We want a tracked mobile jaw crusher for quarry contractors who blast hard rock and now pay for trucks to haul it to a fixed plant. It should drive up to the face, take what the excavator tips in and leave a heap of coarse aggregate. That means lumps up to 550 mm, 5 t at a tip, over an edge no higher than 5.2 m. I'm after about 200 t/h at middling product sizes, and one operator must be able to change the size anywhere from 90 to 175 mm in a few minutes. The heap should reach 3 m. Bucket teeth and other stray steel have to come out before the heap, dust gets wetted from the site's water line, and nobody climbs in to free a stuck boulder.

Most sites have no power. Some have 400 V mains good for 400 A and will want to use it. Ramps are up to 1 in 6, and the ground takes 180 kPa on average with a load in the machine. Keep it under 60 t and within 20 m when working. It moves between quarries on a low loader, so it has to fold its own overhangs without a crane. Walkways go to EN ISO 14122.

We'd build 30 a year, and the works cost should stay under 450,000 euros. We're steel fabricators with a heavy lathe and a portal mill. At thirty machines there's no money for press tools, only for a dozen foundry patterns, and every extra part number costs us, so use the same piece twice where you can.

## Design

**What the numbers ask for**

At the 60 t limit the machine weighs 589 kN. A ramp of 1 in 6 takes 97 kN of that, and rolling at an assumed tenth of the weight takes 59, so the tracks must pull 156 kN plus what steering needs. With 5 t of rock aboard, 180 kPa asks for 3.5 m² of track.

The crusher sets the other main load. I assume 2,000 kN on the jaw and carry it through die, pitman, toggle, wedges and frame. This figure governs most of the heavy steel and has to be measured on the first machine.

**Two sources of power, one set of motors**

A diesel that drives everything through oil would be useless on site mains. I choose electric motors, fed from a generator or from the mains through two interlocked breakers. Hydraulics stay for the tracks, the cylinders and the breaker boom, on one 45 kW pump. The crusher has 110 kW and the belt 15. The motors' rated currents add up to 352 A, inside the 400 A supply. The 250 kVA generator gives 361 A but, at a power factor of 0.8, only 200 kW. The motors' 190 kW at the shafts draw slightly more, so the controls must keep crusher and pump from full load together, or the set must grow. Soft starters bring in the crusher and the pump.

**Keeping the tipping edge low**

Everything is stacked: belt, jaw, feeder, hopper. A straight belt from tail to head would slope at 13 degrees. It would already have risen 0.57 m where it passes under the jaw, which would push the hopper's rim from 4.7 to 5.27 m. That is over the limit.

So the belt runs level under the jaw, then rises at 20 degrees. At 15 degrees it would need 3.3 m more length for the same height, and the machine would reach 21.4 m. Two conveyors would avoid the knee, but they add a second drive and a transfer that spills. One belt rounds the knee on a 12 m radius. When it is empty its tension lifts it there, so three pairs of wheels hold it down.

**A chassis with a belt through its middle**

The conveyor lies between two plate girders with 15 mm webs, so no low axle can join the tracks. Two box tubes, 300 x 200 x 16, cross above the belt instead. Solid stiffeners tie them down to the track frames as portals.

The tracks are bought groups with 500 mm shoes. Their axles stand 3,562 mm apart, so two of them bear on 3.56 m². Each drive gives 60 kN m at a chain radius of 0.322 m, or 186 kN, and the pair gives 372 kN. The surplus over the ramp is for skid turns.

**Feeding without choking the jaw**

One long shaken pan with bars at its end would be cheaper. But when it slows for a full jaw, its bars slow too and clog. I separate them. The pan's two unbalance motors run from an inverter, while the prescreen keeps its speed. The bars' gaps widen from 50 to 80 mm toward the jaw, so stones don't wedge, and fines drop straight to the belt.

The pan stands on four springs of 322 N/mm and two of 507. A 5 t tip sinks it 49,000 / 2,302 = 21 mm, before any impact.

**The jaw and its gap**

A single-toggle jaw needs one shaft and one toggle. A double-toggle frame would be longer and heavier. The mouth is 1,100 mm wide and 750 from tooth to root, so a 550 mm lump fills 73% of it. At a setting of 115 mm the dies stand 23 degrees apart, and rock holds between them if friction exceeds tan 11.5° = 0.20. The belt drive turns the shaft at 990 x 315 / 1,190 = 262 rpm.

For the gap, shims mean hours with bars and spanners. A hydraulic ram that holds 2,000 kN at 180 bar needs a 376 mm bore and must never leak. Two opposed wedges with a slope of 1 in 6 carry the load in steel. They lock themselves as long as friction on both faces exceeds 0.083. Each travels 241 mm, which moves the toggle beam 80 mm and the setting from 75 to 200. Closing is the hard direction, so the 63 mm cylinders push there, with 56 kN. I estimate the need at 40 kN dry.

A tension cylinder holds the toggle in its seats: 14.5 N/mm² on 5,890 mm² is 85 kN.

**Something has to break first**

Steel between the dies must not wreck the shaft. The toggle is grey iron with a row of four holes and a notch across them, which leaves 420 x 36 mm. At 2,000 kN that section carries 132 N/mm² of compression. The notch sets the load 7 mm off centre and adds 154 in bending. One face then sees 286 in compression, the other 22 in tension. I expect it to break at about three times the working force; this must be tested, and shaft and frame worked out at that load.

**Steel, dust and stuck boulders**

A ferrite magnet needs no current and cannot drop its catch in a power cut. A cross belt throws the steel aside. The magnet hangs on chains, because coarse lumps need room under it and fine product allows it lower. Three nozzles of 2 l/min wet the load. A 600 J hammer on a slewing boom breaks what bridges the mouth, worked by levers outside it.

**Making thirty a year**

Plate suits this shop and this volume. Girders, hopper, conveyor and boom are cut, folded and welded. The crusher's 50 mm walls are flame cut, welded, stress relieved and only then machined, so that the bearing saddles stay true. Pivot eyes are bored in line after welding.

Ten patterns go where shape or wear demands them: pitman, dies, toggle, flywheels, pulley, bearing housings and covers, and grizzlies. The cost aim makes pieces serve twice. Both dies are one casting, with a tooth at one edge and a gap at the other, so that they mesh when turned to face each other. Both flywheels are one casting too, so the far one carries belt grooves that it never uses. Hopper and pan get welded or bolted wear plate.

Generator, track groups, bearings, motors, cylinders, valves, idlers, magnet and hammer are bought.

**Order of assembly**

The chassis is welded with its track frames and gallows. The lower conveyor slides in from the front and is pinned, then the tracks go on. The pitman is built up aside with shaft and bearings and lowered into the crusher frame. The toggle, wedges and flywheels follow, and the whole crusher is craned on. After it come motor and belts, chute, prescreen, feeder, hopper, oil supply, cabinet and generator. The conveyor head, main belt, magnet, boom and walkways come last.

**Check against the brief**

- Lumps of 550 mm: met, 750 mm mouth.
- Sizes 90 to 175 mm: met as the jaw's closed setting, 75 to 200. At 20 mm/s the full change takes 12 s, with the jaw empty.
- 200 t/h: to be tested.
- Tipping edge: met, 4.7 m.
- 5 t at a tip: met as a standing load; impact to be tested.
- Heap of 3 m: met with the conveyor raised, 3.3 m under the hood's lowest corner.
- Length: met, 18.1 m.
- Mass: 52 t estimated, with oil and without fuel; to be weighed.
- Ground pressure: met, 57 t on 3.56 m² is 157 kPa on average, and a machine at the 60 t limit would give 179.
- Ramp of 1 in 6: met on pull, at reduced speed. Where a ramp begins sharply the front ladders must be unbolted first, as their feet hang only 340 mm above the ground. The conveyor's head must be lowered too: as drawn, its tail clears the ground there by only 25 mm, less than the grousers can sink.
- Sites without power: missed with all motors at full load, as above.
- Mains of 400 A: met for running current, 352 A. The starting current has to be worked out, for the generator too.
- Folding without a crane: met for the overhangs, missed for the magnet. Cylinders fold the hopper walls and conveyor head, after two lock pins are drawn by hand. The pins' heads sit 4.2 m up with no platform near, so before release short pins on small cylinders, worked from the ground, must replace them, at the cost of another valve section and a second plug on the valve bank. The railing is laid down and the side ladder unbolted by hand too. The folded size has to be checked against the buyer's low loader. Hand chain hoists must be added to the gallows to draw up the magnet, which weighs about 1.7 t with its frame, drums and belt.
- Freeing boulders from outside: met at the jaw's mouth. The boom doesn't slew back over the feeder and hopper, where the excavator must help.
- Steel removal: missed for small pieces, to be tested for the rest. The magnet hangs about 540 mm over the belt, and 420 let down, so it will miss small steel under a deep load. Before release a magnetic head drum must be fitted to pull out what lies on the belt, with a box for the catch where the belt cleaner now sits, since a chute from there would end on the heap. The head is half folded to empty the box; the drum's reach, the box's room in the fold, the cleaner's new place and the weight on the fold cylinders have to be worked out.
- Dust: to be tested.
- EN ISO 14122: missed, and to be put right before release. The clear gap between toe board and knee rail is 513 mm, and 500 is allowed. The rail must come down. The walkway's floor is also only 530 mm wide, under the usual 600. The standard allows 500 for occasional use, and the risk assessment must show that greasing and work at the boom's levers count as that. If they don't, the floor must grow 70 mm outward, which may add as much to the transport width. The walkway's end beside the ladder has no railing, and must get one that clears the lever valve. Self-closing gates must shut the openings at the side ladder and at both front ladders, where the landing is 2 m up. The lowest steps, 615 mm above the ground at the side and 472 at the front, are at over twice the ladders' pitch and need hinged steps below them.
- Works cost: not costed, which has to be done before release. Common castings, welded plate and bought units serve it.

Another weak spot is the collar that carries each track drive. I estimate 280 N/mm² in its corners at full chain pull, close to the yield of thick S355, so it gets strain gauges first. Its fatigue life in skid turns has to be worked out as well, and decides whether the collar must be thicker.

None of the changes named above is in the model yet: it still has the hand-drawn lock pins, the knee rail at its old height and the 530 mm floor, and it lacks the magnetic head drum with its box, the railing at the walkway's end, the self-closing gates, the hinged steps, the magnet's hoists and the strain gauges.

design.py (build123d, millimetres) builds the pieces and their assembly, and ends with product, the parts list, where each made piece names the folder of its shop programs. Part 1 of 13:

FILE: design.py
"""Tracked diesel-electric jaw crusher, mouth 1100 x 750. x runs from the hopper to the conveyor's head; the cabinet is on the near side, -y."""
from collections import namedtuple
from functools import cache
from math import acos, atan2, cos, degrees, dist, pi, radians, sin, sqrt, tan

from build123d import *


def tilted(x, z, angle, y=0):
    """A frame at x, y, z whose x axis rises by the angle."""
    return Pos(x, y, z) * Rot(0, -angle, 0)


def crosswise(x, y=0, z=0):
    """A frame whose x axis points out to the near side."""
    return Pos(x, y, z) * Rot(0, 0, -90)


def spot(frame, x, z, y=0):
    """Where a point of a frame lies in the machine."""
    return (frame * Pos(x, y, z)).position


def polar(centre, radius, angle):
    return (centre[0] + radius * cos(radians(angle)), centre[1] + radius * sin(radians(angle)))


def circle_of(d, count, start=0):
    return [polar((0, 0), d / 2, start + 360 * k / count) for k in range(count)]


def grid(us, vs):
    return [(u, v) for u in us for v in vs]


def row(first, last, count):
    return [first + (last - first) * k / (count - 1) for k in range(count)]


# ---- Materials, paints and standard parts
S355, S235, DC01, WEAR = "structural steel S355", "mild steel S235", "steel DC01", "wear steel 450 HB"
C45, ALLOY, CAST_STEEL, IRON = "steel C45", "alloy steel 42CrMo4", "cast steel", "cast iron GJL-300"
YELLOW, DARK, SLATE, GREY, RED = "#f7b500 paint", "#353c44 paint", "#42535e paint", "#b4bcc2 paint", "#c8202f paint"
ZINC, STEEL, RUBBER = "zinc steel", "steel", "black rubber"
HEXAGON = {6: (10, 4, 5.2), 10: (16, 6.4, 8.4), 12: (18, 7.5, 10.8), 16: (24, 10, 14.8), 20: (30, 12.5, 18),
           24: (36, 15, 21.5), 30: (46, 18.7, 25.6), 36: (55, 22.5, 31)}  # ISO 4017, 4032: flats, head, nut
PORT, LARGE_PORT, PORT_DEPTH = 20.95, 41.91, 15  # ISO 228 G1/2 and G1 1/4
PITCH = {PORT: 1.814, LARGE_PORT: 2.309, 6: 1, 10: 1.5, 12: 1.75, 16: 2, 20: 2.5, 24: 3, 30: 3.5, 36: 4}
CLEAR = {6: 6.6, 10: 11, 12: 13.5, 16: 17.5, 20: 22, 24: 26, 30: 33}  # ISO 273 medium
COARSE = {6: 7, 10: 12}  # ISO 273 coarse, for panels whose bolts stand far apart
COUNTERBORE, PLOUGH_HEAD = {16: 40, 20: 46}, {16: 32, 20: 36}  # DIN 974, for a hexagon bolt's socket; heads of 90 degrees
PIN_THREAD, PIN_FLATS = {35: 30, 50: 36}, {35: 46, 50: 60}  # the nut on a pivot pin of each size, and the spanner for its head
PIN_PLAY, PIN_HEAD = 0.2, 10
RELIEF_D = {30: 25, 36: 30.3}  # DIN 76 thread undercut
NIPPLE_THREAD, NIPPLE_PITCH, NIPPLE_DEPTH, GREASE_WAY, GREASE_BOSS = 10, 1, 14, 8, (50, 10)  # DIN 71412
EYE_BOLT, EYE_BOLT_DEPTH = 20, 42  # DIN 580
SENSOR_THREAD, SENSOR_PITCH, SENSOR_REACH, SENSOR_GAP, SENSOR_SOCKET, M12_L = 18, 1, 39, 4, Pos(0, 0, 17), 9
Ram = namedtuple("Ram", "bore rod stroke closed pin eye_w piped", defaults=[False])  # welded cylinders with eye ends; piped: both ports at the base
OIL_BAR, RAM_NECK = 180, 1.8  # from a pin to the barrel, in pin diameters
Motor = namedtuple("Motor", "h a b c hole foot d e key dia long top box")  # IEC 60072, form B3
UCF_SIDE, UCF_FLANGE, UCF_BORE, UCF_HOLES = 175, 20, 60, grid((-71.5, 71.5), (-71.5, 71.5))  # UCF212
UCF_GRUB_Y, NUT_PLATE_T = 58.7, 20
EYE_W, LUG_T = 40, 15  # an eye between two lugs, with 1 of play a side
LUG_Y, CLEVIS_GRIP = EYE_W / 2 + 1 + LUG_T / 2, EYE_W + 2 + 2 * LUG_T
RAM_PIN_GRIP = 125  # the pins of the tension cylinder, and at the base of the arm's

# ---- Cables, wires and hoses, and the terminal boxes that they end in
Size = namedtuple("Size", "kind d")
CRUSHER_CABLE, PUMP_CABLE, BELT_CABLE = Size("4x120 rubber cable", 44.6), Size("4x35 rubber cable", 27.5), Size("4x6 flex cable", 13.4)
MOTOR_CABLE, FEEDER_CABLE, STOP_CABLE, BUTTON_CABLE = Size("4x2.5 flex cable", 9.6), Size("4x2.5 screened flex cable", 10.1), Size("7x1 screened cable", 9.4), Size("4x1 cable", 7)
VALVE_CABLE, SENSOR_CABLE, ENGINE_CABLE, BUS_CABLE = Size("19x0.75 screened cable", 13), Size("3x0.34 screened flex cable", 5.2), Size("7x1.5 screened cable", 10.7), Size("4x0.75 screened cable", 6.9)
FEED_WIRE, CRUSHER_WIRE, PUMP_WIRE = Size("240 mm2", 22.5), Size("120 mm2", 16.6), Size("35 mm2", 10.1)
BELT_WIRE, MOTOR_WIRE, SUPPLY_WIRE, CONTROL_WIRE = Size("6 mm2", 4.8), Size("2.5 mm2", 3.7), Size("1.5 mm2", 3), Size("0.75 mm2", 2.3)
CORD_CABLE, DOOR_CABLE, COOLER_CABLE = Size("4x0.34 screened flex cable", 5.6), Size("4x0.34 screened cable", 5.6), Size("4x1.5 cable", 8.2)
SIGNAL_HOSE, RAM_HOSE, DRIVE_HOSE = Size("DN6 hydraulic hose", 13), Size("DN10 hydraulic hose", 17), Size("DN12 hydraulic hose", 20)  # all pressure hoses are compact ones for 350 bar, ISO 18752
PRESSURE_HOSE, RETURN_HOSE, SUCTION_HOSE = Size("DN19 hydraulic hose", 28), Size("DN25 hydraulic hose", 36), Size("DN50 suction hose", 62)
FUEL_HOSE, WATER_HOSE, GREASE_HOSE = Size("DN12 fuel hose", 19), Size("DN13 water hose", 19), Size("DN4 grease hose", 8.6)
FEED_D, GLAND_PLAY, GLAND_L, BOX_WALL = 53, 0.2, 24, 6
TIE_HOLE, TIE_SPAN = 12, 44  # a cable tie goes through two holes
Inlet = namedtuple("Inlet", "place d depth width height")  # the gland, looking out along x, and the room behind it

# ---- Chassis: two plate girders, edged by flanges
WEB_IN, WEB_T, FLANGE_IN, LOW_FLANGE_IN, FLANGE_OUT, FLANGE_T, FLANGE_R = 850, 15, 740, 770, 980, 15, 45
WEB_OUT = WEB_IN + WEB_T
BOLT_LINE = 925  # on the flanges, outside the web
BELLY, WELL, DECK, SCREEN_DECK, FEEDER_DECK, POST_TOP = 330, 1360, 1850, 2380, 2690, 3280
REAR_POST_X, FRONT_POST_X, POST_W, POST_D, NOSE_X = -5190, -3150, 350, 200, 5290
POST_BACK = FRONT_POST_X - POST_W / 2
EDGES = {  # of the web, clockwise
    "post": [(-5010, POST_TOP), (-5010, 2950), (-5120, 2720), (-5120, 2060), (-4930, 1895), (-4105, 1895), (-3850, FEEDER_DECK - FLANGE_T), (POST_BACK, FEEDER_DECK - FLANGE_T)],
    "deck": [(POST_BACK, SCREEN_DECK - FLANGE_T), (-2290, SCREEN_DECK - FLANGE_T), (-2230, DECK - FLANGE_T),
             (205, DECK - FLANGE_T), (680, WELL - FLANGE_T), (1620, WELL - FLANGE_T), (2080, DECK - FLANGE_T), (NOSE_X, DECK - FLANGE_T)],
    "belly": [(NOSE_X, DECK - FLANGE_T), (NOSE_X, 1510), (2250, BELLY), (-1500, BELLY), (-5325, 1520), (-5485, 1645), (-5485, 2000)],  # behind the track
    "tail": [(-5485, 2000), (-5485, 2675), (-5365, 2900), (-5365, POST_TOP)]}
CROSS_W, POST_CROSS, MOTOR_CROSS = 200, (-5370, 2515), [(1900, 1430), (2550, 1700)]
POST_TIES = [(POST_BACK - CROSS_W / 2, FEEDER_DECK - FLANGE_T - CROSS_W / 2), (POST_BACK + CROSS_W / 2, SCREEN_DECK - FLANGE_T - CROSS_W / 2)]  # they hold the front posts against the thrust of the rock
CROSS_TUBES = [POST_CROSS, (-5300, 1970), (-3080, 1250), *MOTOR_CROSS, (3450, 1700), *POST_TIES]
TOW_X, TOW_Z, TAIL_PIVOT, SIDE_OUT = 4850, 1195, (550, 500), 680  # the conveyor swings between the girders, about a point a third of the way back from the knee along its level part, which so keeps clear of the ground
CAP_T, CAP_Y, CAP_BOLTS = 25, 870, grid((-200, 200), (-90, 90))
POST_RIB_Z, POST_RIB_T = 2380, 30
STOP_BOX, STOP_BOX_BOLTS = Pos(EDGES["tail"][-1][0] - FLANGE_T, -BOLT_LINE, 3020), grid([0], (-60, 60))
STOP_INLET = Inlet(Pos(-75, 75, -40) * Rot(0, 0, 90), STOP_CABLE.d, 110, 70, 90)
GRILLES = {"rear": [(-4350, 1290), (-3450, 1010), (-3260, 1010), (-3260, 1350), (-3410, 1525), (-4320, 1525), (-4420, 1410)],
           "middle": [(-2880, 1000), (-2500, 830), (-1670, 830), (-1670, 1460), (-1750, 1540), (-2830, 1540), (-2915, 1460)],
           "front": [(-1100, 755), (370, 755), (390, 890), (-95, 1385), (-445, 1385), (-995, 1245)]}
GRILLE_T, GRILLE_LAP, GRILLE_PITCH, GRILLE_SLOT, GRILLE_ANGLE = 4, 45, 62, 20, -50
CRUSHER_FEET, FOOT_BOLTS = [(-400, DECK), (1250, WELL)], grid([BOLT_LINE], (-195, 195))
CHUTE_HANGER_X, BEARER_X, CANOPY_FEET_X, LANDING_BOLTS_X, TANK_BOLTS_X = -2000, (0, 2300), (2880, 4000), (4230, 4800), (2125, 2695)
BEARER_BOLTS = grid([BOLT_LINE], (-85, 85))
HOSE_BARS, HOSE_WINDOWS, HOSE_WINDOW, DRIVE_HOSES_Z = [(2075, 1430), (3950, 1750)], [(2075, 1495), (4060, 1735)], (140, 130, 40), 700  # where hoses cross the chassis and the webs
TRAY_X, TRAY_Z, TRAY_W, TRAY_T = (-1400, 1750), 1020, 150, 4  # hoses lie next to the web, cables inside them
TRAYS, TRAY_TIES, TRAY_SLOTS = [(sum(TRAY_X) / 2, TRAY_Z), (-3225, 1550)], row(1400, -1400, 8), (-25, -75, -125)
CABLE_WINDOWS = [(550, 70, 30, (2405, 965)), (290, 140, 50, (2895, 995)), (70, 60, 25, (2700, 1780))]
WEB_TIES = {"entry": (2620, 1280, 60), "knee": (2040, 1220, 205), "riser": (2785, 1560, 90), "pump": (2990, 1400, 90), "sensors": (2130, 1650, 170), "conveyor": (2560, 820, -30), "screen": (-2370, 2100, 90),
            "saddle": (-4880, 1720, 150), "post": (-5170, 2180, 90), "stop": (-5230, 2720, 100), "cabinet": (3650, 1480, 0), "landing": (4400, 1520, 5), "nose": (5050, 1620, 15),
            "tail": (-2150, 700, 190), "drive": (-1540, 930, 215), "wing": (-2860, 2000, 90), "gate": (-5250, 1750, 165), "lift": (4750, 1720, 0), "fold": (4100, 1330, -85), "boom": (0, 1560, 95)}  # x, z, slope

# ---- Tracks
GAUGE, SHOE_W, SHOE_T, GROUSER = 2500, 500, 12, 26
LINK_PITCH, LINKS, SPROCKET_TEETH, LINK_OUT, LINK_IN, RAIL_Y, BUSH_D = 190, 48, 21, 45, 55, (45, 85), 58
CHAIN_R = LINK_PITCH / 2 / sin(2 * pi / SPROCKET_TEETH)
AXLE_X, AXLE_Z = (LINKS - SPROCKET_TEETH / 2) * LINK_PITCH / 4, CHAIN_R + LINK_OUT + SHOE_T + GROUSER
SPROCKET, IDLER = Pos(-AXLE_X, 0, AXLE_Z), Pos(AXLE_X, 0, AXLE_Z)
TRACK_HALF, TRACK_T, TRACK_SOLE, TRACK_ROOF, TRACK_REAR, TRACK_FRONT = 200, 15, 260, 490, -1380, 1975
TRACK_SIDE = [(120, 610), (TRACK_HALF, 530), (TRACK_HALF, TRACK_SOLE)]
ROLLER_D, ROLLERS_X, ROLLER_BOLTS, ROLLER_RAIL = 160, row(-1260, 1400, 8), grid((-45, 45), (-155, 155)), (90, 30)
ROLLER_Z = AXLE_Z - CHAIN_R + LINK_IN + ROLLER_D / 2
RECOIL_L, RECOIL_BOLTS = 900, grid((-60, 60), [0])
DRIVE_BOLTS, SPROCKET_BOLTS = circle_of(350, 16), circle_of(395, 18)  # M20 at 180 kN: they grip 76 and 96 kN m
DRIVE_PILOT, DRIVE_FLANGE, DRIVE_PORTS, DRIVE_PORTS_Z = 300, 38 - TRACK_HALF, grid((-45, 45, 0), [-266]), 125  # two working ports and the case drain
FINAL_DRIVE = SPROCKET * tilted(0, 0, -6)  # turned so that its bolts pass the girder's flange
STUBS, STUB_W, STUB_H = [(-1260, 510), (50, 460), (1250, 460)], 300, 200  # with a stiffener and a cross tube, the outer ones make two portals over the conveyor
DRIVE_PLATE_T, DRIVE_PLATE_R, TRACK_MID = 25, 262, (TRACK_REAR + TRACK_FRONT) / 2
STUB_L, STIFFENER_T = GAUGE / 2 - TRACK_HALF - DRIVE_PLATE_T - WEB_OUT, 110  # the shoes pass the stiffeners by 25
PORTAL, PORTAL_TUBES = (300, 200, 16), [(STUBS[0][0], 1290), (1300, 1240)]  # 55 N/mm2 standing, 135 in a skid turn
ROOF_T, IDLER_GAP, CHAIN_SKID, CHAIN_SKID_L, BULKHEAD_T = 20, 100, 160, 2400, 25
CHAIN_GUIDE_W, GUIDE_BAR_T, GUIDE_LEAD_IN = 2 * (RAIL_Y[0] - 5), 20, (80, 10)  # of the sprocket's teeth and the bar on the skid: the chain floats 5 each way
DRIVE_COLLAR, DRIVE_COLLAR_T, ROOF_GUSSET = (500, 410), 80, (200, 20, 175)  # the chain's 186 kN, 212 outboard of the plate, give 135 N/mm2, and 280 in the corners
HAND_HOLES, HAND_HOLE_SIZE, HAND_HOLES_Z = (-100, 100), (150, 130, 40), 400  # at the tensioner's bolts and at its grease valve
TRACK_COVERS, TRACK_COVER, TRACK_COVER_T, TRACK_COVER_BOLTS = [side * (AXLE_X - RECOIL_L - BULKHEAD_T / 2 - TRACK_MID) for side in (-1, 1)], (460, 170, 30), 6, grid((-205, 205), [0])

# ---- Main conveyor: level under the crusher, then rising. Sizes are along and above the lower edge of its sides, from the knee.
KNEE, RISE = (2300, 300), 20
TAIL, RUN = tilted(*KNEE, 0), tilted(*KNEE, RISE)
SIDE_T, SIDE_H, SEAM, TAIL_END, SPLIT, HEAD_END = 8, 395, 1100, -5400, 7515, 9900
SIDE_IN = SIDE_OUT - SIDE_T
LEDGE_W, LEDGE_T, TOP_LEDGE_S, TOP_LEDGE_N = 40, 15, 700, 320
STITCH, STITCH_PITCH, STITCH_N = (25, 8), 50, 210  # the row of slots along the middle of each side
STITCHED = {"lower": [(3050, 5950), (6200, 7000)], "head": [(7800, 8650), (8900, 9000)]}
BELT_W, BELT_T, TROUGH_ANGLE, TROUGH_FLAT, TROUGH_N = 1000, 10, 20, 380, 270  # EP500/3
DRUM_D, DRUM_WALL, DRUM_L, DRUM_SEAT, DRUM_END_T, DRUM_N = 324, 12.5, 1150, 70, 50, 146
CROWN, DRUM_SHRINK, DRUM_END_Y = 3, 0.09, DRUM_L / 2 - 35  # the outer thirds of each drum taper, so that the belt runs to the middle
TAIL_DRUM_S, HEAD_DRUM_S = -5000, 9695
TAIL_LEDGE, BOOT_LEDGE_N = (TAIL_DRUM_S + 320, -50), 500
TAIL_DRUM, HEAD_DRUM = TAIL * Pos(TAIL_DRUM_S, 0, DRUM_N), RUN * Pos(HEAD_DRUM_S, 0, DRUM_N)
GEAR_GAP, GEAR_W, GEAR_BORE, GEAR_KEY, GEAR_KEY_AT, GEAR_KEY_SUNK, TORQUE_POST = 80, 230, 50, (14, 9, 160), 143, 5.5, (185, -70)  # key DIN 6885
IDLER_D, IDLER_L, RUNG, RUNG_N, IDLER_BOLTS = 89, 340, 60, 110, grid([0], (-610, 610))
TAIL_IDLERS, RUN_IDLERS, HEAD_IDLERS = (-4400, -3800), row(2700, 6900, 5), (8080, 8950)
# The carrying strand rounds the knee in its trough, on a curve. Loaded, at 5.8 kN, it would lift off a radius of 9 m; empty, it is held by a pair of wheels in each span
KNEE_R, KNEE_STEP = 12000, RISE / 4
KNEE_CENTRE, KNEE_IDLERS, HOLD_DOWNS = (-KNEE_R * tan(radians(RISE / 2)), KNEE_R), row(KNEE_STEP / 2, RISE - KNEE_STEP / 2, 4), row(KNEE_STEP, RISE - KNEE_STEP, 3)
BED_S, BED_L, BED_FRAMES, BED_BAR, PLOUGH_S = -2600, 1500, (-600, 0, 600), (100, 75), TAIL_IDLERS[1]  # the impact bed under the jaws
RETURN_D, HANGER_T, TAIL_RETURN, RUN_RETURNS = 108, 4, (-2300, 5), (2600, 5100, 6650)
NIP_GUARD_S, NIP_GUARD_W, NIP_GAP, NIP_SLOT = 90, 1220, 5, 8  # EN 620, ISO 13857
RETURN_N, KNEE_ROLLER_N = DRUM_N - DRUM_D / 2 - BELT_T - RETURN_D / 2, DRUM_N - DRUM_D / 2 + RETURN_D / 2
KNEE_ROLLER = (-KNEE_ROLLER_N * tan(radians(RISE / 2)), KNEE_ROLLER_N)
BELLY_N, BELLY_T, BELLY_R, BELLY_HALF, BELLY_ENDS = -55, 6, 15, SIDE_OUT + 30, (TAIL_END + 150, 800)  # a plate shuts in the return strand, 239 above the ground
SKIRT_T, SKIRT_BOLT_N = 4, 365
BOOT_HALF, BOOT_FOOT, BOOT_TOP, BOOT_REAR, BOOT_FRONT, BOOT_T = 393, 390, 695, -4750, -1650, 8  # the feed boot shuts in the belt from behind the chute to past the jaws
FEED_SKIRT = [*grid([-BOOT_T], (BOOT_TOP, 625)), *grid([BOOT_HALF - BOOT_T - SIDE_IN], (465, BOOT_FOOT))]
SKIRT_RUBBER_T, RUBBER_TOP, SKIRT_SET, BOOT_GAP, BOOT_BACK_BOLT = 10, 440, 20, 10, (BOOT_REAR + 60, 450)
BOOT_BOLTS, RUBBER_BOLTS = grid(row(BOOT_REAR + 150, BOOT_FRONT - 150, 5), [665]), grid(row(BOOT_REAR + 200, BOOT_FRONT - 200, 4), [415])
FLAT_N = DRUM_N + DRUM_D / 2 + BELT_T
HOLD_DOWN_D, HOLD_DOWN_Y, HOLD_DOWN_N, HOLD_DOWN_CROWN = 250, (408, 458), 496, 24
KNEE_FOOT, KNEE_TOP, KNEE_COVER, KNEE_END = 400, 650, 200, 1500  # the boards beside the wheels, and how far they reach past the outer ones
SKIRTS = {"lower": (KNEE_END + 10, 6170, 7), "middle": (6560, SPLIT - 8, 2), "head": (SPLIT + 8, 9880, 5)}  # from, to, bolts
FOLD_PIN, FOLD_RANGE, FOLD_Y, FOLD_RAM = (SPLIT, -45), 170, 785, Ram(80, 45, 650, 1020, 35, EYE_W)  # its piston bottoms at both ends of the fold, so that the linkage bears only the head's weight
FOLD_BASE, FOLD_EYE, FOLD_KNUCKLE, FOLD_HEAD, FOLD_ANCHOR = (6070, 216), (7088, 293), (7326, 210), (7554, 153), (7362, -35)
FOLD_T, FOLD_LINK_T, FOLD_BAR_D, TRANSPORT_LUG = 20, 35, 65, 1365
ANCHOR_RUNGS = grid((FOLD_ANCHOR[0] - 60, FOLD_ANCHOR[0] + 60), [70])  # they keep the links from twisting the sides
FOLD_HINGE_GRIP, FOLD_BAR_HOLE, FOLD_BAR_END = SIDE_T + 2 * (FOLD_T + PIN_PLAY), FOLD_BAR_D + 0.3, FOLD_Y - CLEVIS_GRIP / 2 - 0.5
ANCHOR_HEAD = FOLD_BAR_END + FOLD_T + FOLD_LINK_T + 1.5  # where the head of each link's pin bears
STAY_TOP, STAY_FOOT, STAY_Y, OUTRIGGER, OUTRIGGER_SIZE, LIFT_RANGE = (6660, 3510), (6557, 337), 880, (6455, 80), (100, 80), 2.5
STAY_END = (spot(RUN, *STAY_FOOT).X, spot(RUN, *STAY_FOOT).Z)
STAY_L, STAY_OUTER, STAY_INNER = dist(STAY_TOP, STAY_END), 120, 100
LIFT_RAM, LIFT_BASE, LIFT_EYE = Ram(80, 45, 250, 1450, 35, EYE_W, True), (215, 130), (1675, 130)
HEAD_HOOD, HEAD_HOOD_T, HEAD_HOOD_BOLTS = [(9990, 345), (10200, 345), (10160, -345)], 4, [(9680, 318), (9850, 318)]
HORN_T, HORN_BOLTS = 12, grid((9530, 9585), [378])
SCRAPER, TAKE_UP, TAIL_TAKE_UP = (9480, -130), 75, 150  # the magnet's idle drum and the tail drum are set so far either way
TAIL_GUARD = [(BELLY_ENDS[0] - 2, BELLY_N), (TAIL_END, BELLY_N), (TAIL_END, SIDE_H), (BOOT_REAR - SIDE_T - 2, SIDE_H)]
TAIL_GUARD_T, TAIL_RUNG, TAIL_CHEEK_BOLTS, IDLE_STUB = 3, (TAIL_END + 90, SIDE_H - RUNG / 2), grid([-320], (-62, 62)), 70
CORD_SWITCH, CORD_BOLTS, CORD_OUT, CORD_EYE, CORD_D = (3530, 62), grid((-50, 50), [0]), 55, 110, 4  # the pull cord runs up each side to the outrigger
BELT_SENSOR, STAR_R, STAR_ARMS, STAR_T = (TAIL_DRUM_S, DRUM_N - 116), 195, 6, 8  # it counts the arms of a star on the tail shaft, and so finds a slipping belt
SIDE_TIE, CABLE_SLOT, LEDGE_TIES, HEAD_TIES, LEDGE_HOLE = (1300, 50, 0), (1600, 50), row(2000, 6800, 6), (8250, 8700), 10  # for cables and hoses
BELT_INLET, MAGNET_INLET = Inlet(tilted(405, -195, -90, GEAR_W / 2), BELT_CABLE.d, 80, 110, 110), Inlet(tilted(470, -124, 0, GEAR_W / 2), MOTOR_CABLE.d, 115, 110, 30)

# ---- Gallows, hose reel and magnet
GALLOWS_T, GALLOWS_W = 10, 170
GALLOWS_BACK = [(4850, DECK), (4850, 3605), (6600, 3605)]
GALLOWS_FRONT = [(6560, 3406), (5490, 2978), (5490, 2243), (5280, 2157), (5280, DECK)]
GALLOWS_HALF = STAY_OUTER / 2 + 1 + GALLOWS_T
GALLOWS_TIES, GALLOWS_TIE_W = [(5000, 3480), (6480, 3507)], 150
GALLOWS_WALL, GALLOWS_APRON, GALLOWS_WALL_T, GALLOWS_WALL_LIP = (GALLOWS_TIES[0][0] - 30, 2190), (4780, 2110), 4, 60  # its lower edge, and that of its apron
STOP_X, STOP_FOOT, STOP_HALF, STOP_LEG, STOP_BAR, STOP_ARM, STOP_T = 6720, 3140, 650, 70, 90, 100, 8
GALLOWS_CABLE = [(1, 520), (0, 800), (0, 300)]  # cables and hoses are tied to these legs of the front, so far along them
REEL, REEL_D, REEL_DEPTH, REEL_T = Pos(5290, -STAY_Y - GALLOWS_HALF, 3256), 690, 198, 3
REEL_POSTS, REEL_BOLTS, REEL_OUTLET = circle_of(600, 4, 45), grid((-60, 60), [0]), 2 * GALLOWS_HALF + 30
WATER_VALVE_L, WATER_SOCKET = 70, Pos(0, 35, 75)
SPRAY_BAR, SPRAY_W, SPRAY_WALL, SPRAY_INLET, NOZZLES = tilted(5400, 2560, RISE), 40, 5, (0, -600), grid([0], (-300, 0, 300))  # it wets the load
MAGNET = tilted(6165, 2745, 25) * Rot(0, 0, -90)  # x across the machine, y up the conveyor
MAGNET_DRUM_X, MAGNET_END, MAGNET_IN, MAGNET_RAIL, MAGNET_DRUM_L, MAGNET_BELT_W = 1100, 1270, 445, (70, 260, 8), 816, 800
MAGNET_FLANGE, CLEAT = (360, 12), (18, 25)
MAGNET_OUT = MAGNET_IN + MAGNET_RAIL[2]
MAGNET_BOLTS = grid((-450, 450), [0])
HANGERS, HANGER_L, HANGER_LUG = {"rear": (STAY_Y, -MAGNET_IN - 35), "front": (650, MAGNET_IN + 35)}, 252, 60  # across and along the magnet; between the pins

# ---- Jaw crusher: a single-toggle machine
SHAFT = (650, 2835)
CRUSHER = tilted(*SHAFT, 0)
MOUTH_W, CHEEK_T, WALL_T = 1100, 30, 50
WALL_IN = MOUTH_W / 2 + CHEEK_T
WALL_OUT = WALL_IN + WALL_T
WALL = [(-1470, -1850), (-300, -1850, 100), (100, -1475, 100), (950, -1475), (950, -600, 100), (400, 0), (-1480, 0), (-1680, -350, 100)]
TIE_TUBE, TIE_TUBE_D, TUBE_TIES = CRUSHER * Pos(480, 0, -260), 168, (-250, 250)
THROW, PITMAN_LEAN, FIXED_LEAN = 18, 15, 8  # the eccentric is drawn at the top of its turn
PITMAN = CRUSHER * tilted(0, THROW, -PITMAN_LEAN)
PITMAN_W, PITMAN_HUB, PITMAN_PAD = 1090, 600, -320
DIE_L, DIE_W, DIE_T, DIE_ROOT, DIE_BODY, DIE_BEVEL, DIE_TEETH = 1650, 1080, 155, 110, 85, 25, 10
DIE_KEY, DIE_PLAY = (60, 20), 7  # the rib that centres a die, on the pitman and on the ledge
DIE_RELIEFS, DIE_RELIEF = grid((-260, 260), (-500, 0, 500)), (400, 380, 20)
DIE_SEAT = (-270, -1105)  # middle of the moving die's back, on the pitman
MOVING_DIE = PITMAN * tilted(*DIE_SEAT, 0)
FIXED_DIE = CRUSHER * tilted(-1238, -961, FIXED_LEAN) * Rot(0, 0, 180)  # closed setting 115 as drawn, from tooth to root
CLAMP_TOP, CLAMP_HEEL, DIE_LEDGE = DIE_L / 2 + 80, 27, 50
CLAMP_BOLTS, CLAMP_SUNK, CLAMP_POCKET = grid((-280, 0, 280), [DIE_L / 2 + 38]), 40, (37, 52, 9)  # a pocket keeps each head from turning
CLAMP_PAD, CLAMP_PAD_D, DIE_SPRING, DIE_BOLT_L = 270, 80, (56, 25, 6, 7, 4), 650  # on the pitman's back; discs DIN 6796: outside, bore, thick, high, count
DIE_SPRING_L, PITMAN_CLAMP_BOLTS = DIE_SPRING[3] * DIE_SPRING[4], [(y, DIE_SEAT[1] + z) for y, z in CLAMP_BOLTS]
SHIELD_T, SHIELD_SUNK, SHIELD_BOLTS = 40, 14, grid((-280, 280), (-120, 120))
FRONT_T, FRONT_RIB_W, FRONT_RIBS = 80, 250, row(-750, 600, 4)
CHEEK_BOLTS = {"upper": [(-1090, -300), (-640, -300), (-900, -780)], "lower": [(-1040, -1050), (-760, -1050), (-920, -1500)]}
CHEEKS, CHEEK_SUNK = {"upper": [(-1230, -920), (-560, -920), (-340, -250), (-340, -40), (-1350, -40)], "lower": [(-1110, -1780), (-730, -1780), (-562, -925), (-1230, -925)]}, 5
TOGGLE_L, TOGGLE_ANGLE, TOGGLE_END, TOGGLE_W, TOGGLE_T, TOGGLE_NOTCH = 600, 38, 80, 900, 50, 14
TOGGLE_FOOT, CRUSHING_KN = (110, -1620), 2000  # on the pitman
TOGGLE = PITMAN * tilted(*TOGGLE_FOOT, TOGGLE_ANGLE + PITMAN_LEAN)
BEAM = TOGGLE * Pos(TOGGLE_L, 0, 0)  # x along the toggle, from its rear end
SEAT_DEPTH, SEAT_H, SEAT_L, SEAT_D, SEAT_GRIP, SEAT_SCREWS = 80, 140, 1040, 100, 26, grid((-300, 300), [0])
SEAT_PLAY = 0.4  # each seat is so much narrower than its channel, and bears on the floor
SEAT_CENTRE = ((SEAT_D - TOGGLE_END) / 2 - 0.1, 0)  # of the groove
SEAT_RUNOUT, SEAT_RUNOUT_DEPTH = (40, 104, 10), 42
SEAT_RUNOUTS = [(side * (TOGGLE_W + 1 - SEAT_RUNOUT[0]) / 2, 0) for side in (-1, 1)]
BEAM_DEPTH, BEAM_H, GUIDE_PLAY, GUIDE_T, GUIDE_START = 200, 200, 0.5, 50, 110
WEDGE_L, WEDGE_MID, WEDGE_SLOPE = 1080, 150, 1 / 6
WEDGE_BORE, WEDGE_BORE_END, TEE_Z, TEE_PLAY = 110, -150, 75, 0.15
WEDGE_IN, WEDGE_OUT = 81, 160  # each wedge's travel to the settings 75 and 200
BACK = BEAM_DEPTH + 2 * WEDGE_MID
BACK_T = 100
WEDGE_RAM, WEDGE_RAM_X, WEDGE_EYE_Y, WEDGE_BASE_Y = Ram(63, 35, 250, 550, 35, EYE_W + 1, True), -75, -190, -900
WEDGES = [BEAM * Pos(BACK, 0, 0), BEAM * Pos(BEAM_DEPTH, 0, 0) * Rot(0, 0, 180)]  # origin on the flat back of each
KEEPER_X, KEEPER_T, KEEPER_BOLTS = 75, 20, grid((-35, 20), (-72, 72))
ROD_DROP, ROD_EYE_X, ROD_EYE_W, ROD_LUG_T, ROD_LUG_R = -310, 30, 63, 30, 58  # the lugs hang no lower than the pitman's toe
ROD_EYE = polar(polar(TOGGLE_FOOT, ROD_EYE_X, TOGGLE_ANGLE + PITMAN_LEAN), ROD_DROP, TOGGLE_ANGLE + PITMAN_LEAN + 90)
ROD = TOGGLE * Pos(ROD_EYE_X, 0, ROD_DROP)
SWIVEL = BEAM * Pos(250, 0, ROD_DROP)
# A cylinder with a gas accumulator holds the toggle in its seats with 85 kN at every setting. While the wedges move its pressure drops to a quarter, and each needs 40 kN, dry.
TENSION_RAM, TENSION_BAR, TENSION_PORT = Ram(100, 50, 200, 705, 50, ROD_EYE_W, True), 145, crosswise(150, -45, 90)
PITMAN_BEARING, PITMAN_BEARING_Y = (260, 440, 144), 340  # ISO 15, 23152
LEAD_STEP = (0.6, 20)  # the wider mouth that starts a bearing square in the pitman
MAIN_BEARING, MAIN_BEARING_Y = (220, 370, 120), 620  # ISO 15, 23144
ECCENTRIC_END, ECCENTRIC_D, SEAL_D, SHRINK, RING_CHAMFER = 568, 290, 260, 0.1, 2  # seats r6
BEARING_CORNER, PITMAN_RELIEF, MAIN_RELIEF, RELIEF_DEPTH = 4, 6, 2.5, 2  # radii of the inner rings, and of the grooves at their shoulders
LAND_D, SPACER_D, SPACER_END, SHAFT_THREAD = 258, 290, 570, (210, 4)  # a nut at each end clamps both inner rings, through a spacer and a seal ring
FLOAT, FLINGER, NUT_LOCK_Y, SPANNER_HOLE = 4, (360, 795, 10), 816, 12  # the far frame bearing can slide so far as the shaft grows warm; diameter, place and thickness
HOUSING_D, HOUSING_END, HOUSING_FLANGE_D, HOUSING_FLANGE_T, COVER_T = 480, 770, 660, 50, 20
HOUSING_NIPPLE, PITMAN_NIPPLES = [(0, MAIN_BEARING_Y + MAIN_BEARING[2] / 2 - WALL_OUT)], [(0, side * (PITMAN_BEARING_Y + PITMAN_BEARING[2] / 2)) for side in (-1, 1)]
HOUSING_BOLTS = [polar((0, 0), 290, angle) for angle in row(195, 345, 6)]
PITMAN_COVER_BOLTS, MAIN_COVER_BOLTS = circle_of(500, 6), circle_of(425, 6)
WHEEL_D, WHEEL_W, WHEEL_BORE, HUB_Y, HUB_L, BELT_Y = 1200, 220, 200, 830, 285, 1010
PITMAN_SEAT = (PITMAN_BEARING[0] + SHRINK, PITMAN_BEARING_Y, PITMAN_BEARING_Y + PITMAN_BEARING[2] - 1, PITMAN_RELIEF)  # diameter, shoulder, end, groove
MAIN_SEAT, NUT_Y = (MAIN_BEARING[0] + SHRINK, ECCENTRIC_END, MAIN_BEARING_Y + MAIN_BEARING[2] - 2, MAIN_RELIEF), MAIN_BEARING_Y + MAIN_BEARING[2]
HUB_FIT, MAIN_BORE = 0.03, MAIN_BEARING[1] + 0.07  # G7
TAPER, TAPER_GRIP = 1 / 10, 0.06  # the end plate draws each flywheel up its cone, where it grips 30 kN m
WHEEL_SEAT, HUB_D = (HUB_Y - 4, HUB_Y + HUB_L - 3), 360
OIL_WAYS, CROSS_WAY = [(50, 90, PITMAN_NIPPLES[1][1]), (30, 180, MAIN_BEARING_Y + MAIN_BEARING[2] / 2), (30, 0, HUB_Y + HUB_L / 2)], 5  # radius, angle and seat: pumped oil floats a ring or hub off
COUNTERWEIGHT = (350, 140, 160)  # from the axis, wide, thick
KEY_W, KEY_H, KEY_L, KEY_SUNK, KEY_CLEAR = 45, 25, 220, 22, 0.4  # DIN 6885
SPEED_FLAGS = circle_of(1080, 2, -55)  # the speed sensor counts these bosses, and stops the feeder if the crusher slows
END_PLATE_T, END_BOLTS = 20, circle_of(120, 6)
GROOVES, GROOVE_PITCH, GROOVE_TOP, GROOVE_DEPTH, GROOVE_ANGLE, DATUM_DEPTH = 8, 25.5, 22, 24, 36, 5  # ISO 4183 SPC
PULLEY_D, PULLEY_HUB, PULLEY = 325, 150, (2193, 2630)
BELT_RATIO = (WHEEL_D - 2 * DATUM_DEPTH) / (PULLEY_D - 2 * DATUM_DEPTH)
MAIN_MOTOR, MAIN_KW, MAIN_RPM, MOTOR_SHOULDER_Y = Motor(315, 508, 508, 216, 28, 45, 80, 170, (22, 5), 620, 1125, 530, 320), 110, 990, 850  # IEC 315L
MOTOR = crosswise(PULLEY[0], -MOTOR_SHOULDER_Y, PULLEY[1])
MOTOR_BED_T, MOTOR_INLET = 20, Inlet(Pos(-285, MAIN_MOTOR.box / 2, 440) * Rot(0, 0, 90), CRUSHER_CABLE.d, 290, 280, 150)
MOTOR_BED_Z = PULLEY[1] - MAIN_MOTOR.h - MOTOR_BED_T
MOTOR_BED, MOTOR_STANDS_Y, MOTOR_JACK = (1820, 2600, -730, -30), (-710, -50), 22
FOOT_L, FOOT_T = 480, 40
GUARD_IN, GUARD_OUT, GUARD_T = 825, 1200, 3
BELT_GUARD = [(0, 2485), (310, 2185), (1570, 2185), (2440, 2370), (2440, 2885), (1210, 3480), (310, 3480), (0, 3190)]
WHEEL_GUARD = [(0, 2485), (310, 2185), (990, 2185), (1300, 2485), (1300, 3185), (990, 3485), (310, 3485), (0, 3185)]
GUARD_POSTS = [(SHAFT[0] + u, SHAFT[1] + w) for u, w in ((-400, -420), (0, -560), (480, -330))]
GUARD_LATCHES, GUARD_TAB_W, GUARD_TIE = [(405, 2805), (1670, 2805)], 80, (1150, 2400, 165)
GREASE_BLOCK, GREASE_BLOCK_BOLTS, GREASE_OUTLETS = Pos(BELT_GUARD[-1][0], -1120, 2960), grid([0], (-70, 70)), [Pos(-12, 20, z) * Rot(0, 0, 90) for z in row(45, -45, 4)]  # beside the walkway
GREASE_TIES = [(250, 3130, 40), (640, 3350, 0), (1080, 3120, -65)]
GUARD_HATCH, GUARD_HATCH_BOLTS = [(666, 2235), (1560, 2235), (2390, 2412), (2390, 2610), (666, 2610, 80)], [(720, 2560), (1760, 2570), (2350, 2570), (1760, 2320)]
HOOD_T, HOOD_TOP, HOOD_REAR, HOOD_FOOT, HOOD_RIB_W = 10, 3530, -1250, 2720, 60
HOOD_ROOF = [(330, HOOD_TOP), (900, HOOD_TOP), (1400, 3310)]
HOOD_BOLTS, HOOD_RIBS = grid((-790, -560, -230, 120), [2775]), (HOOD_REAR + 5, -720, -400)

# ---- Pan feeder and prescreen: each stands on springs, and two unbalance motors that turn against each other shake it along a slant
SHAKE_ANGLE, SHAKE, SHAKER_KN, SHAKER_KW, SHAKER_RPM = 45, 5, 68, 4.3, 980  # the weights of the lighter feeder's motors are set to 75%, and drawn at full force
SHAKER_D, SHAKER_L, SHAKER_H, SHAKER_FOOT, SHAKER_FEET, SHAKER_PAD_T = 340, 740, 190, 30, grid((-90, 90), (-175, 175)), 30
UNBALANCE_R, UNBALANCE_L, UNBALANCE_X = 160, 160, 175.5  # the weight at each end of a rotor, and where it begins
SHAKER_INLET = Inlet(Pos(0, 65, SHAKER_H + 137) * Rot(0, 0, 90), FEEDER_CABLE.d, 115, 100, 44)
PAN_IN, PAN_T, PAN_TOP, PAN_REAR, PAN_FRONT, PAN_LIP = 540, 10, 3345, -5780, -3130, -3000
PAN_OUT = PAN_IN + PAN_T
PAN_FLOOR, PAN_LINER_T, PAN_TUBE, PAN_TUBES_X, PAN_RIBS_X = 3055, 20, 120, (POST_CROSS[0], -4770, -3680, -3300), (POST_CROSS[0], -4310, -3300)
PAN_LINER, PAN_LINER_L, PAN_LINER_SUNK = Pos((PAN_REAR + 30 + PAN_FRONT) / 2, 0, 0), PAN_FRONT - PAN_REAR - 30, 4
PAN_LINER_BOLTS = grid((-1030, -60, 60, 1030), [3150]) + grid((-540, -360, -60, 60, 360, 540), [3260])
DRIVE_CHEEK_T, DRIVE_CHEEK_BOLTS = 15, grid(row(-4720, -3910, 4), [2830])
FEEDER_DRIVE, SCREEN_DRIVE = tilted(-4730, 2500, 90 + SHAKE_ANGLE), tilted(-2145, 2800, 90 + SHAKE_ANGLE)  # the prescreen's line of force passes through its centre of mass
SCREEN_T, SCREEN_PAD_T, SHAKER_BEAM, SHAKER_BEAM_AT = 15, 40, (219, 30), (-25, 60)
SCREEN_OUT = PAN_IN + SCREEN_T
SCREEN_SIDE = [(-3090, 2430), (-1200, 2430), (-880, 2700), (-880, PAN_TOP), (-3090, PAN_TOP)]
GRIZZLIES, GRIZZLY_L, GRIZZLY_BARS, GRIZZLY_H = [tilted(-3075, 3000, -1), tilted(-1990, 2915, -2)], 1150, 8, 150
GRIZZLY_TIES, GRIZZLY_TIE_T, GRIZZLY_SCREW_Y, SPOT_FACE = (70, 700), 45, 270, 4
GRIZZLY_BOLTS, GRIZZLY_SEAT = grid(GRIZZLY_TIES, (-GRIZZLY_SCREW_Y, GRIZZLY_SCREW_Y)), GRIZZLY_TIE_T - SPOT_FACE - GRIZZLY_H
COIL_D, COIL_BORE, COIL_L, COIL_Y, COIL_SEAT_T, COIL_PAIR, PERCH_T = 160, 112, 280, 830, 20, 185, 10
Coil = namedtuple("Coil", "wire turns free")
FEEDER_COIL, LIP_COIL = Coil(26, 5.5, 290), Coil(28, 4.5, 288)  # 322 and 507 N/mm
SPIGOT_D, SPIGOT_TOP, SPIGOT_CHAMFER = COIL_BORE - 1, 60, 5
FEEDER_COILS_X, SCREEN_COILS_X = (-4770, -3680), (-2635, -1550)
# A third pair of springs stands under the pan's tail, so that all six centre under its weight. It sinks 26 under 6 t, and none comes loose under a bucket of 2 t at the back
TAIL_COIL = Pos(POST_CROSS[0], -430, POST_CROSS[1] + CROSS_W / 2)
CHUTE, CHUTE_IN, CHUTE_T = [(-3060, 2400), (-2315, 1030), (-1915, 1030), (-1170, 2400)], 560, 6

# ---- Hopper: a fixed trough, two folding wings and a folding back. Sizes are up the slope and above it, from the hinge.
WING_HINGE, WING_SLOPE, WING_L, WING_FOLD = (1040, 3760), 45, 680, 100
SKIN, SKIN_T, LINER_T, RIM_W, RIM_T, HINGE_GAP = 80, 8, 6, 100, 10, 5
WING = Pos(0, -WING_HINGE[0], WING_HINGE[1]) * Rot(90 - WING_SLOPE, 0, 0)
FLARE_TURN, FLARE_RIBS_X = 20, row(-5620, -3550, 4)
FLARE = WING * Pos(0, SKIN + SKIN_T, WING_L) * Rot(-FLARE_TURN, 0, 0) * Pos(0, -SKIN - SKIN_T, 0)
FLARE_EDGE, WING_EDGE = [(-6080, 440), (-3680, 440), (-2830, 225), (-2780, 3)], [(-2765, WING_L), (-2430, WING_L), (-1340, 60)]
TROUGH_FOOT, TROUGH_FRONT, TROUGH_TUBES, STRINGERS, STRINGERS_X = -730, -1320, (-430, -150), (330, 490, WING_L - SKIN / 2), row(200, 0, 3)  # the trough reaches down inside the pan
HOPPER_POSTS_X, BRACKET_X, BRACKET_T, BRACKET_FOOT = (REAR_POST_X, FRONT_POST_X), 160, 20, POST_TOP + 2 * CAP_T
HOPPER_RAM, WING_RAM_X, WING_RAM_BASE, WING_RAM_EYE = Ram(80, 45, 320, 1125, 35, EYE_W, True), -2860, (1040, 2450), (197, -35)
GATE_LEAN, GATE_L, GATE_T, GATE_FOOT, GATE_FOLD, GATE_HINGE_Y = 22, 510, 12, -560, 80, 600
GATE = tilted(-5965, 3790, 90 + GATE_LEAN)
GATE_RAM_BASE, GATE_RAM_EYE, GATE_TIE = (-5990, 2530), (175, 95), (-5620, 2515, 100)
LOCKS, LOCK_HOLE, LOCK_GAP = (170, 560), (60, 45), 35

# ---- Generator canopy. Its walls are drawn as seen from outside, with +y inward
CANOPY_X, CANOPY_L, CANOPY_W, CANOPY_TOP, CANOPY_T, CANOPY_CORNER = 3440, 1400, 2700, 3660, 3, 90
SILL, SILL_FOOT = (80, 200, 6), DECK + 15
SILL_TOP = SILL_FOOT + SILL[1]
SILL_TIES = {"under": [(u, 47, 180) for u in (500, 0, -500)], "on": [(u, 47, 180) for u in (150, -300, -680)], "doors": [(u, 47, 0) for u in (-500, -300)]}
WALL_TIES = [(565, z, 90) for z in (2400, 2700)]
ROOF_SKIRT, ROOF_PLAY, ROOF_BOLTS = 60, 3, grid((-620, 0, 620), [CANOPY_TOP - 35])
DOOR_T, DOOR_DEPTH, DOOR_LAP, HINGE_OFF, HINGE_L, HINGE_PIN, LATCH_IN, LATCH_HOLE = 3, 25, 25, 10, 100, 16, 55, 22
DOOR_SWITCH_IN, DOOR_REACH = (110, 50), DOOR_DEPTH - DOOR_T + CANOPY_T - SENSOR_GAP  # from the lower corner of each leaf, on the side of its latch
HATCH, HATCH_Z, HATCH_LOCK, HATCH_GRIPS, GRIP_PITCH = (850, 1320), 2805, 545, grid((-390, 390), [265]), 140
LOUVRE, LOUVRE_BLADES = (530, 580), 11
LOUVRE_BOLTS = grid((12 - LOUVRE[0] / 2, LOUVRE[0] / 2 - 12), (12 - LOUVRE[1] / 2, LOUVRE[1] / 2 - 12))
HATCH_LOUVRE, FRONT_LOUVRES, CANOPY_STOP, BUTTON_HOLE = (0, 120), grid([-980], (2615, 3295)), (550, 2600), 22.3  # IEC 60947-5-1
REAR_LOUVRES = grid((200, 980), [z for _, z in FRONT_LOUVRES])  # seven louvres let in, and the grille lets out, through 1.1 m2 each; the radiator's core has 0.83
RADIATOR, RADIATOR_Y, RADIATOR_Z, AIR_DUCT = (960, 1198, 25), (1100, 1280), 731, (1200, 1270, 25)
AIR_OUTLET, AIR_OUTLETS = (138, 40, 5), grid(row(-518, 518, 8), row(-600, 600, 25))
Door = namedtuple("Door", "u z width height hand swing", defaults=[100])  # hand: 1 if the hinges are on the right
CANOPY_DOORS = [Door(-330, 2855, 640, 1400, -1, 163), Door(330, 2855, 640, 1400, 1, 163)]
GENSET, GENSET_BOLTS, SKID_T, CRANK_Z, EXHAUST = Pos(CANOPY_X, 0, SILL_TOP), grid((-645, 645), (-800, 800)), 12, 480, (-330, 600)
FUEL_TANK, FUEL_FILLER = (1040, 2400, 180, 3), (455, 140)  # the filler is behind the engine doors, near the middle: the fuel stays under its breather up to 12 degrees of tilt brim full, and 23 at 80%
NECK_D, NECK_BORE, NECK_L, FILLER_THREAD, FILLER_PITCH, FILLER_THREAD_L = 54, 46, 290, 48, 2, 25
FUEL_FILTERS, FUEL_FILTER_Z, STAND_PIPES, STAND_PIPE = grid([250], (100, 230)), 450, grid([230], (20, 310)), (12, 2, 15, 210)  # diameter, wall, foot and top
ALTERNATOR_INLET, ENGINE_SOCKET = Inlet(crosswise(65, -1060, 860), FEED_D, 300, 200, 150), crosswise(195, -1075, 860)

# ---- Control cabinet, and the oil tank and pump on the far side
CABINET_X, CABINET_Z, CABINET_L, CABINET_H, CABINET_BACK, CABINET_FRONT = 3070, 1340, 2140, 880, 1000, 1425
CABINET = Pos(CABINET_X, -CABINET_FRONT, CABINET_Z)
CABINET_DEPTH = CABINET_FRONT - CABINET_BACK
CABINET_DOORS = [Door(-687, -10, 720, 840, -1, 177), Door(63, -10, 720, 840, 1), Door(750, -10, 594, 840, 1, 115)]
DOUBLE_DOOR = Door((CABINET_DOORS[0].u + CABINET_DOORS[1].u) / 2, -10, CABINET_DOORS[1].u - CABINET_DOORS[0].u + CABINET_DOORS[0].width, 840, 0)
DOOR_POST_W, DOOR_POST_H, DOOR_POST_BOLTS = 80, CABINET_H - 20, grid((DOUBLE_DOOR.u - 25, DOUBLE_DOOR.u + 25), [422])
WINDOW, CABINET_POSTS = (290, 590, 45), grid((-770, 770), (-240, 310))
WEB_POSTS = [(CABINET_X + x, CABINET_Z + z) for x, z in CABINET_POSTS]
PANEL_Y, PANEL_UNITS = 60, {"generator": (150, 220, 160), "plant": (-90, 197, 141)}  # height, cut-out
SOCKET_BOX, SOCKET_BOLTS = CABINET * Pos(CABINET_L / 2, 150, -250), grid([0], (-120, 150))
PANEL_STOP = (130, 260)  # in the front end, beside the operator panel
FAN, END_OPENING, DOOR_SEAL, DOOR_SEAL_GAP = SOCKET_BOX * Pos(-CABINET_L, 0, 0) * Rot(0, 0, 180), (177, 177, 5, (0, 15)), (15, 6), 4
OIL_TANK, OIL_TANK_AT = (530, 900, 480, 6), Pos(sum(TANK_BOLTS_X) / 2, 850, SILL_FOOT)
OIL_FILTER, FILTER_BOLTS, FILTER_PORT, OIL_FILLER, OIL_OUTLET, OUTLET_BORE = (-170, -100), grid([0], (-75, 75)), tilted(85, 42, 0), (100, -300), (-125, 350), 38
OIL_LEVEL, LEAK_INLET, SUCTION_VALVE_L = (-250, 300), (-210, 260), 170
DRAIN_INLETS = grid((30, 90), [390])  # for the leak oil of the track motors
DRAIN_PIPE, DRAIN_BOSS, LEAK_BORE = (18, 2, 450), (36, 22), 8  # diameter, wall and height: the oil stands at 420
OIL_COOLER, COOLER_SIZE, COOLER_BOLTS, COOLER_FOOT = OIL_TANK_AT * Pos(0, 330, OIL_TANK[2]), (440, 64, 400), grid((-190, 190), (-75, 75)), 12

COOLER_PORTS = [Pos(190, side * COOLER_SIZE[1] / 2, z) * Rot(0, 0, 90 * side) for side, z in ((1, 90), (-1, 340))]  # in and out
COOLER_INLET = Inlet(tilted(-COOLER_SIZE[0] / 2, 100, 180, -62), COOLER_CABLE.d, 60, 48, 48)
SHELF_Z, SHELF_T, PUMP_MOTOR, PUMP_KW = 1000, 8, Motor(225, 356, 311, 149, 19, 30, 60, 140, (18, 4), 440, 700, 330, 220), 45  # IEC 225M
SHELF_GUSSET_TOP = 1640  # under the hoses
PUMP = Pos(3130, 1235, SHELF_Z + PUMP_MOTOR.h) * Rot(0, 0, 180)
PUMP_END, PUMP_W, PUMP_INLET = 470, 190, Inlet(Pos(-88, 0, 275), PUMP_CABLE.d, 140, 180, 80)
PUMP_PORTS = {"suction": (Pos(PUMP_END, 0, -15), SUCTION_HOSE.d + 2), "pressure": (crosswise(420, -PUMP_W / 2, -25), LARGE_PORT),
              "load signal": (tilted(430, 100, 90, 45), PORT), "leak oil": (Pos(PUMP_END, 60, 60), PORT)}  # each mouth looks along its x
VALVE_BANK, VALVE_BOLTS, SHELF_TIE = Pos(2590, CABINET_BACK + SHELF_T, 1580), grid((-275, 275), [0]), (3650, 1715, 5)
SECTIONS = ["far track", "near track", "far wing", "near wing", "hopper back", "wedges", "boom", "inlet", "conveyor lift", "head fold"]
SECTION_W, PORT_PITCH = 46, 40  # the inlet is twice as wide
VALVE_SECTIONS = {name: SECTION_W * k for name, k in zip(SECTIONS, (*range(-5, 2), 2.5, 4, 5))}
TWINNED = ("wedges", "conveyor lift", "head fold")  # these sections feed two cylinders, and have each port twice
VALVE_PORTS = {name: grid([x], row(1.5 * PORT_PITCH, -1.5 * PORT_PITCH, 4) if name in TWINNED else (25, -25)) for name, x in VALVE_SECTIONS.items()}
VALVE_PORTS |= {name: [(VALVE_SECTIONS["inlet"] + x, z) for x, z in ports] for name, ports in (("inlet", [(16, 30), (-16, -30)]), ("tension", [(-29, 42)]))}
PORT_SIZES, PRESSURE_SWITCH = {**dict.fromkeys(VALVE_PORTS, PORT), "inlet": LARGE_PORT}, Pos(VALVE_SECTIONS["inlet"] - 30, 45, 60)
VALVE_FACE, VALVE_SOCKET, SIGNAL_PORT = 110, tilted(VALVE_SECTIONS["inlet"], 60, 90, 75), tilted(VALVE_SECTIONS["inlet"], -60, -90, 85)

# ---- Switchgear. Sizes are across and up the mounting plate, and out from it
BOARD, BOARD_SIZE = CABINET * Pos(0, CABINET_DEPTH - CANOPY_T - 25, 0), (-1040, 440, -310, 430)
BUSBARS, BUSBAR_L, BUSBAR, BUSBARS_Z, BUSBAR_OUT, BUSBAR_BOLTS = (-180, 310), 1150, (30, 10), row(-90, 90, 4), 30, grid((-562, 562), [-60])  # 60 mm system: L1, L2, L3, PE
BREAKERS, BREAKER_FOOT, BREAKER_OUT, POLE_PITCH = dict(zip(["crusher", "pump", "mains", "generator"], row(-260, 280, 4))), -135, 120, 40
STARTERS, SUPPLY_U = dict(zip(["feeder", "magnet", "far screen", "conveyor", "near screen"], row(-390, -630, 5))), -690
SOFT_STARTER, SOFT_Z, SOFT_OUT, SOFT_BOLTS, SOFT_CONTROLS = (170, 220, 230), -90, 158, grid([0], (-120, 120)), (-80, 80)
HAT_RAIL, HAT_L, HAT, HAT_BOLTS = (-695, -40), 670, (35, 7.5, 1), grid((-310, 310), [0])  # IEC 60715
DUCT, DUCT_L, DUCT_W, DUCT_BOLTS = (-370, 100), 1320, 60, grid((-500, 500), [0])
FIXING_SLOT = 10  # the length of the slots in busbar supports and duct, whose bolts are a metre apart
TERMINAL_GROUP, TERMINAL_PITCH, TERMINAL_OUT, REAR_TIER = 20, 5, 42, 13  # each group of terminals faces a slot of the duct
Module = namedtuple("Module", "u groups foot top depth")
MODULES = {"Terminal strip": Module(-770, 8, -35, 35, 50), "Logic controller": Module(-570, 12, -55, 55, 75), "Safety relay": Module(-980, 5, -55, 55, 115)}
MONITOR_U, MONITOR_SIZE, MONITOR_T, CARRIER_H = -400, (86, 100), 1.6, 18  # the maker's board, in its carrier on the rail
MONITOR_TERMINALS, MONITOR_PITCH = {"J1": (20, 42), "J2": (-20, 42), "J3": (-27, -42), "J4": (-6, -42), "J5": (22, -42)}, 5.08  # supply, bus, belt speed, water valve, oil cooler
INVERTER, INVERTER_Z, INVERTER_BOLTS = Module(-840, 7, -90, 90, 170), 290, grid([0], (-100, 100))
Entry = namedtuple("Entry", "piece place pitch height cables")  # its cables leave the cabinet along y
SMALL_ENTRY = Entry("Cable entry", Pos(-665, CABINET_DEPTH, -380), 30, 36,
                    {"near cord": CORD_CABLE.d, "far cord": CORD_CABLE.d, "boom stop": CORD_CABLE.d, "stop box": STOP_CABLE.d, "near feeder": FEEDER_CABLE.d, "near screen": MOTOR_CABLE.d, "conveyor": BELT_CABLE.d,
                     "far feeder": FEEDER_CABLE.d, "far screen": MOTOR_CABLE.d, "magnet": MOTOR_CABLE.d, "valves": VALVE_CABLE.d, "oil level": SENSOR_CABLE.d, "tension": SENSOR_CABLE.d,
                     "speed": SENSOR_CABLE.d, "belt speed": SENSOR_CABLE.d, "water": SENSOR_CABLE.d, "cooler": COOLER_CABLE.d})
POWER_ENTRY = Entry("Power cable entry", Pos((BREAKERS["crusher"] + BREAKERS["pump"]) / 2, CABINET_DEPTH, -380), BREAKERS["pump"] - BREAKERS["crusher"], 76, {"crusher": CRUSHER_CABLE.d, "pump": PUMP_CABLE.d})
ROOF_ENTRY = Entry("Roof cable entry", Pos(575, 150, CABINET_H / 2) * Rot(90, 0, 0), 70, 76,
                   {"generator": FEED_D, "engine": ENGINE_CABLE.d, "stop button": BUTTON_CABLE.d, "near engine door": DOOR_CABLE.d, "far engine door": DOOR_CABLE.d})

# ---- Breaker boom. Sizes are forward from the slewing axis, and above the ground.
BOOM_X, BOOM_Y, BOOM_SLEWED = -955, -1300, 40
PEDESTAL = Pos(BOOM_X, BOOM_Y, 0)
BOOM = PEDESTAL * Rot(0, 0, BOOM_SLEWED)
PEDESTAL_X, PEDESTAL_T, PEDESTAL_STEP, PEDESTAL_TOP, TABLE_T = (-1170, -940, -740), 20, 2430, 2670, 30
PEDESTAL_EDGE = [(1665, 620), (1620, 930), (1525, 1725), (1620, 2045), (1725, PEDESTAL_STEP)]
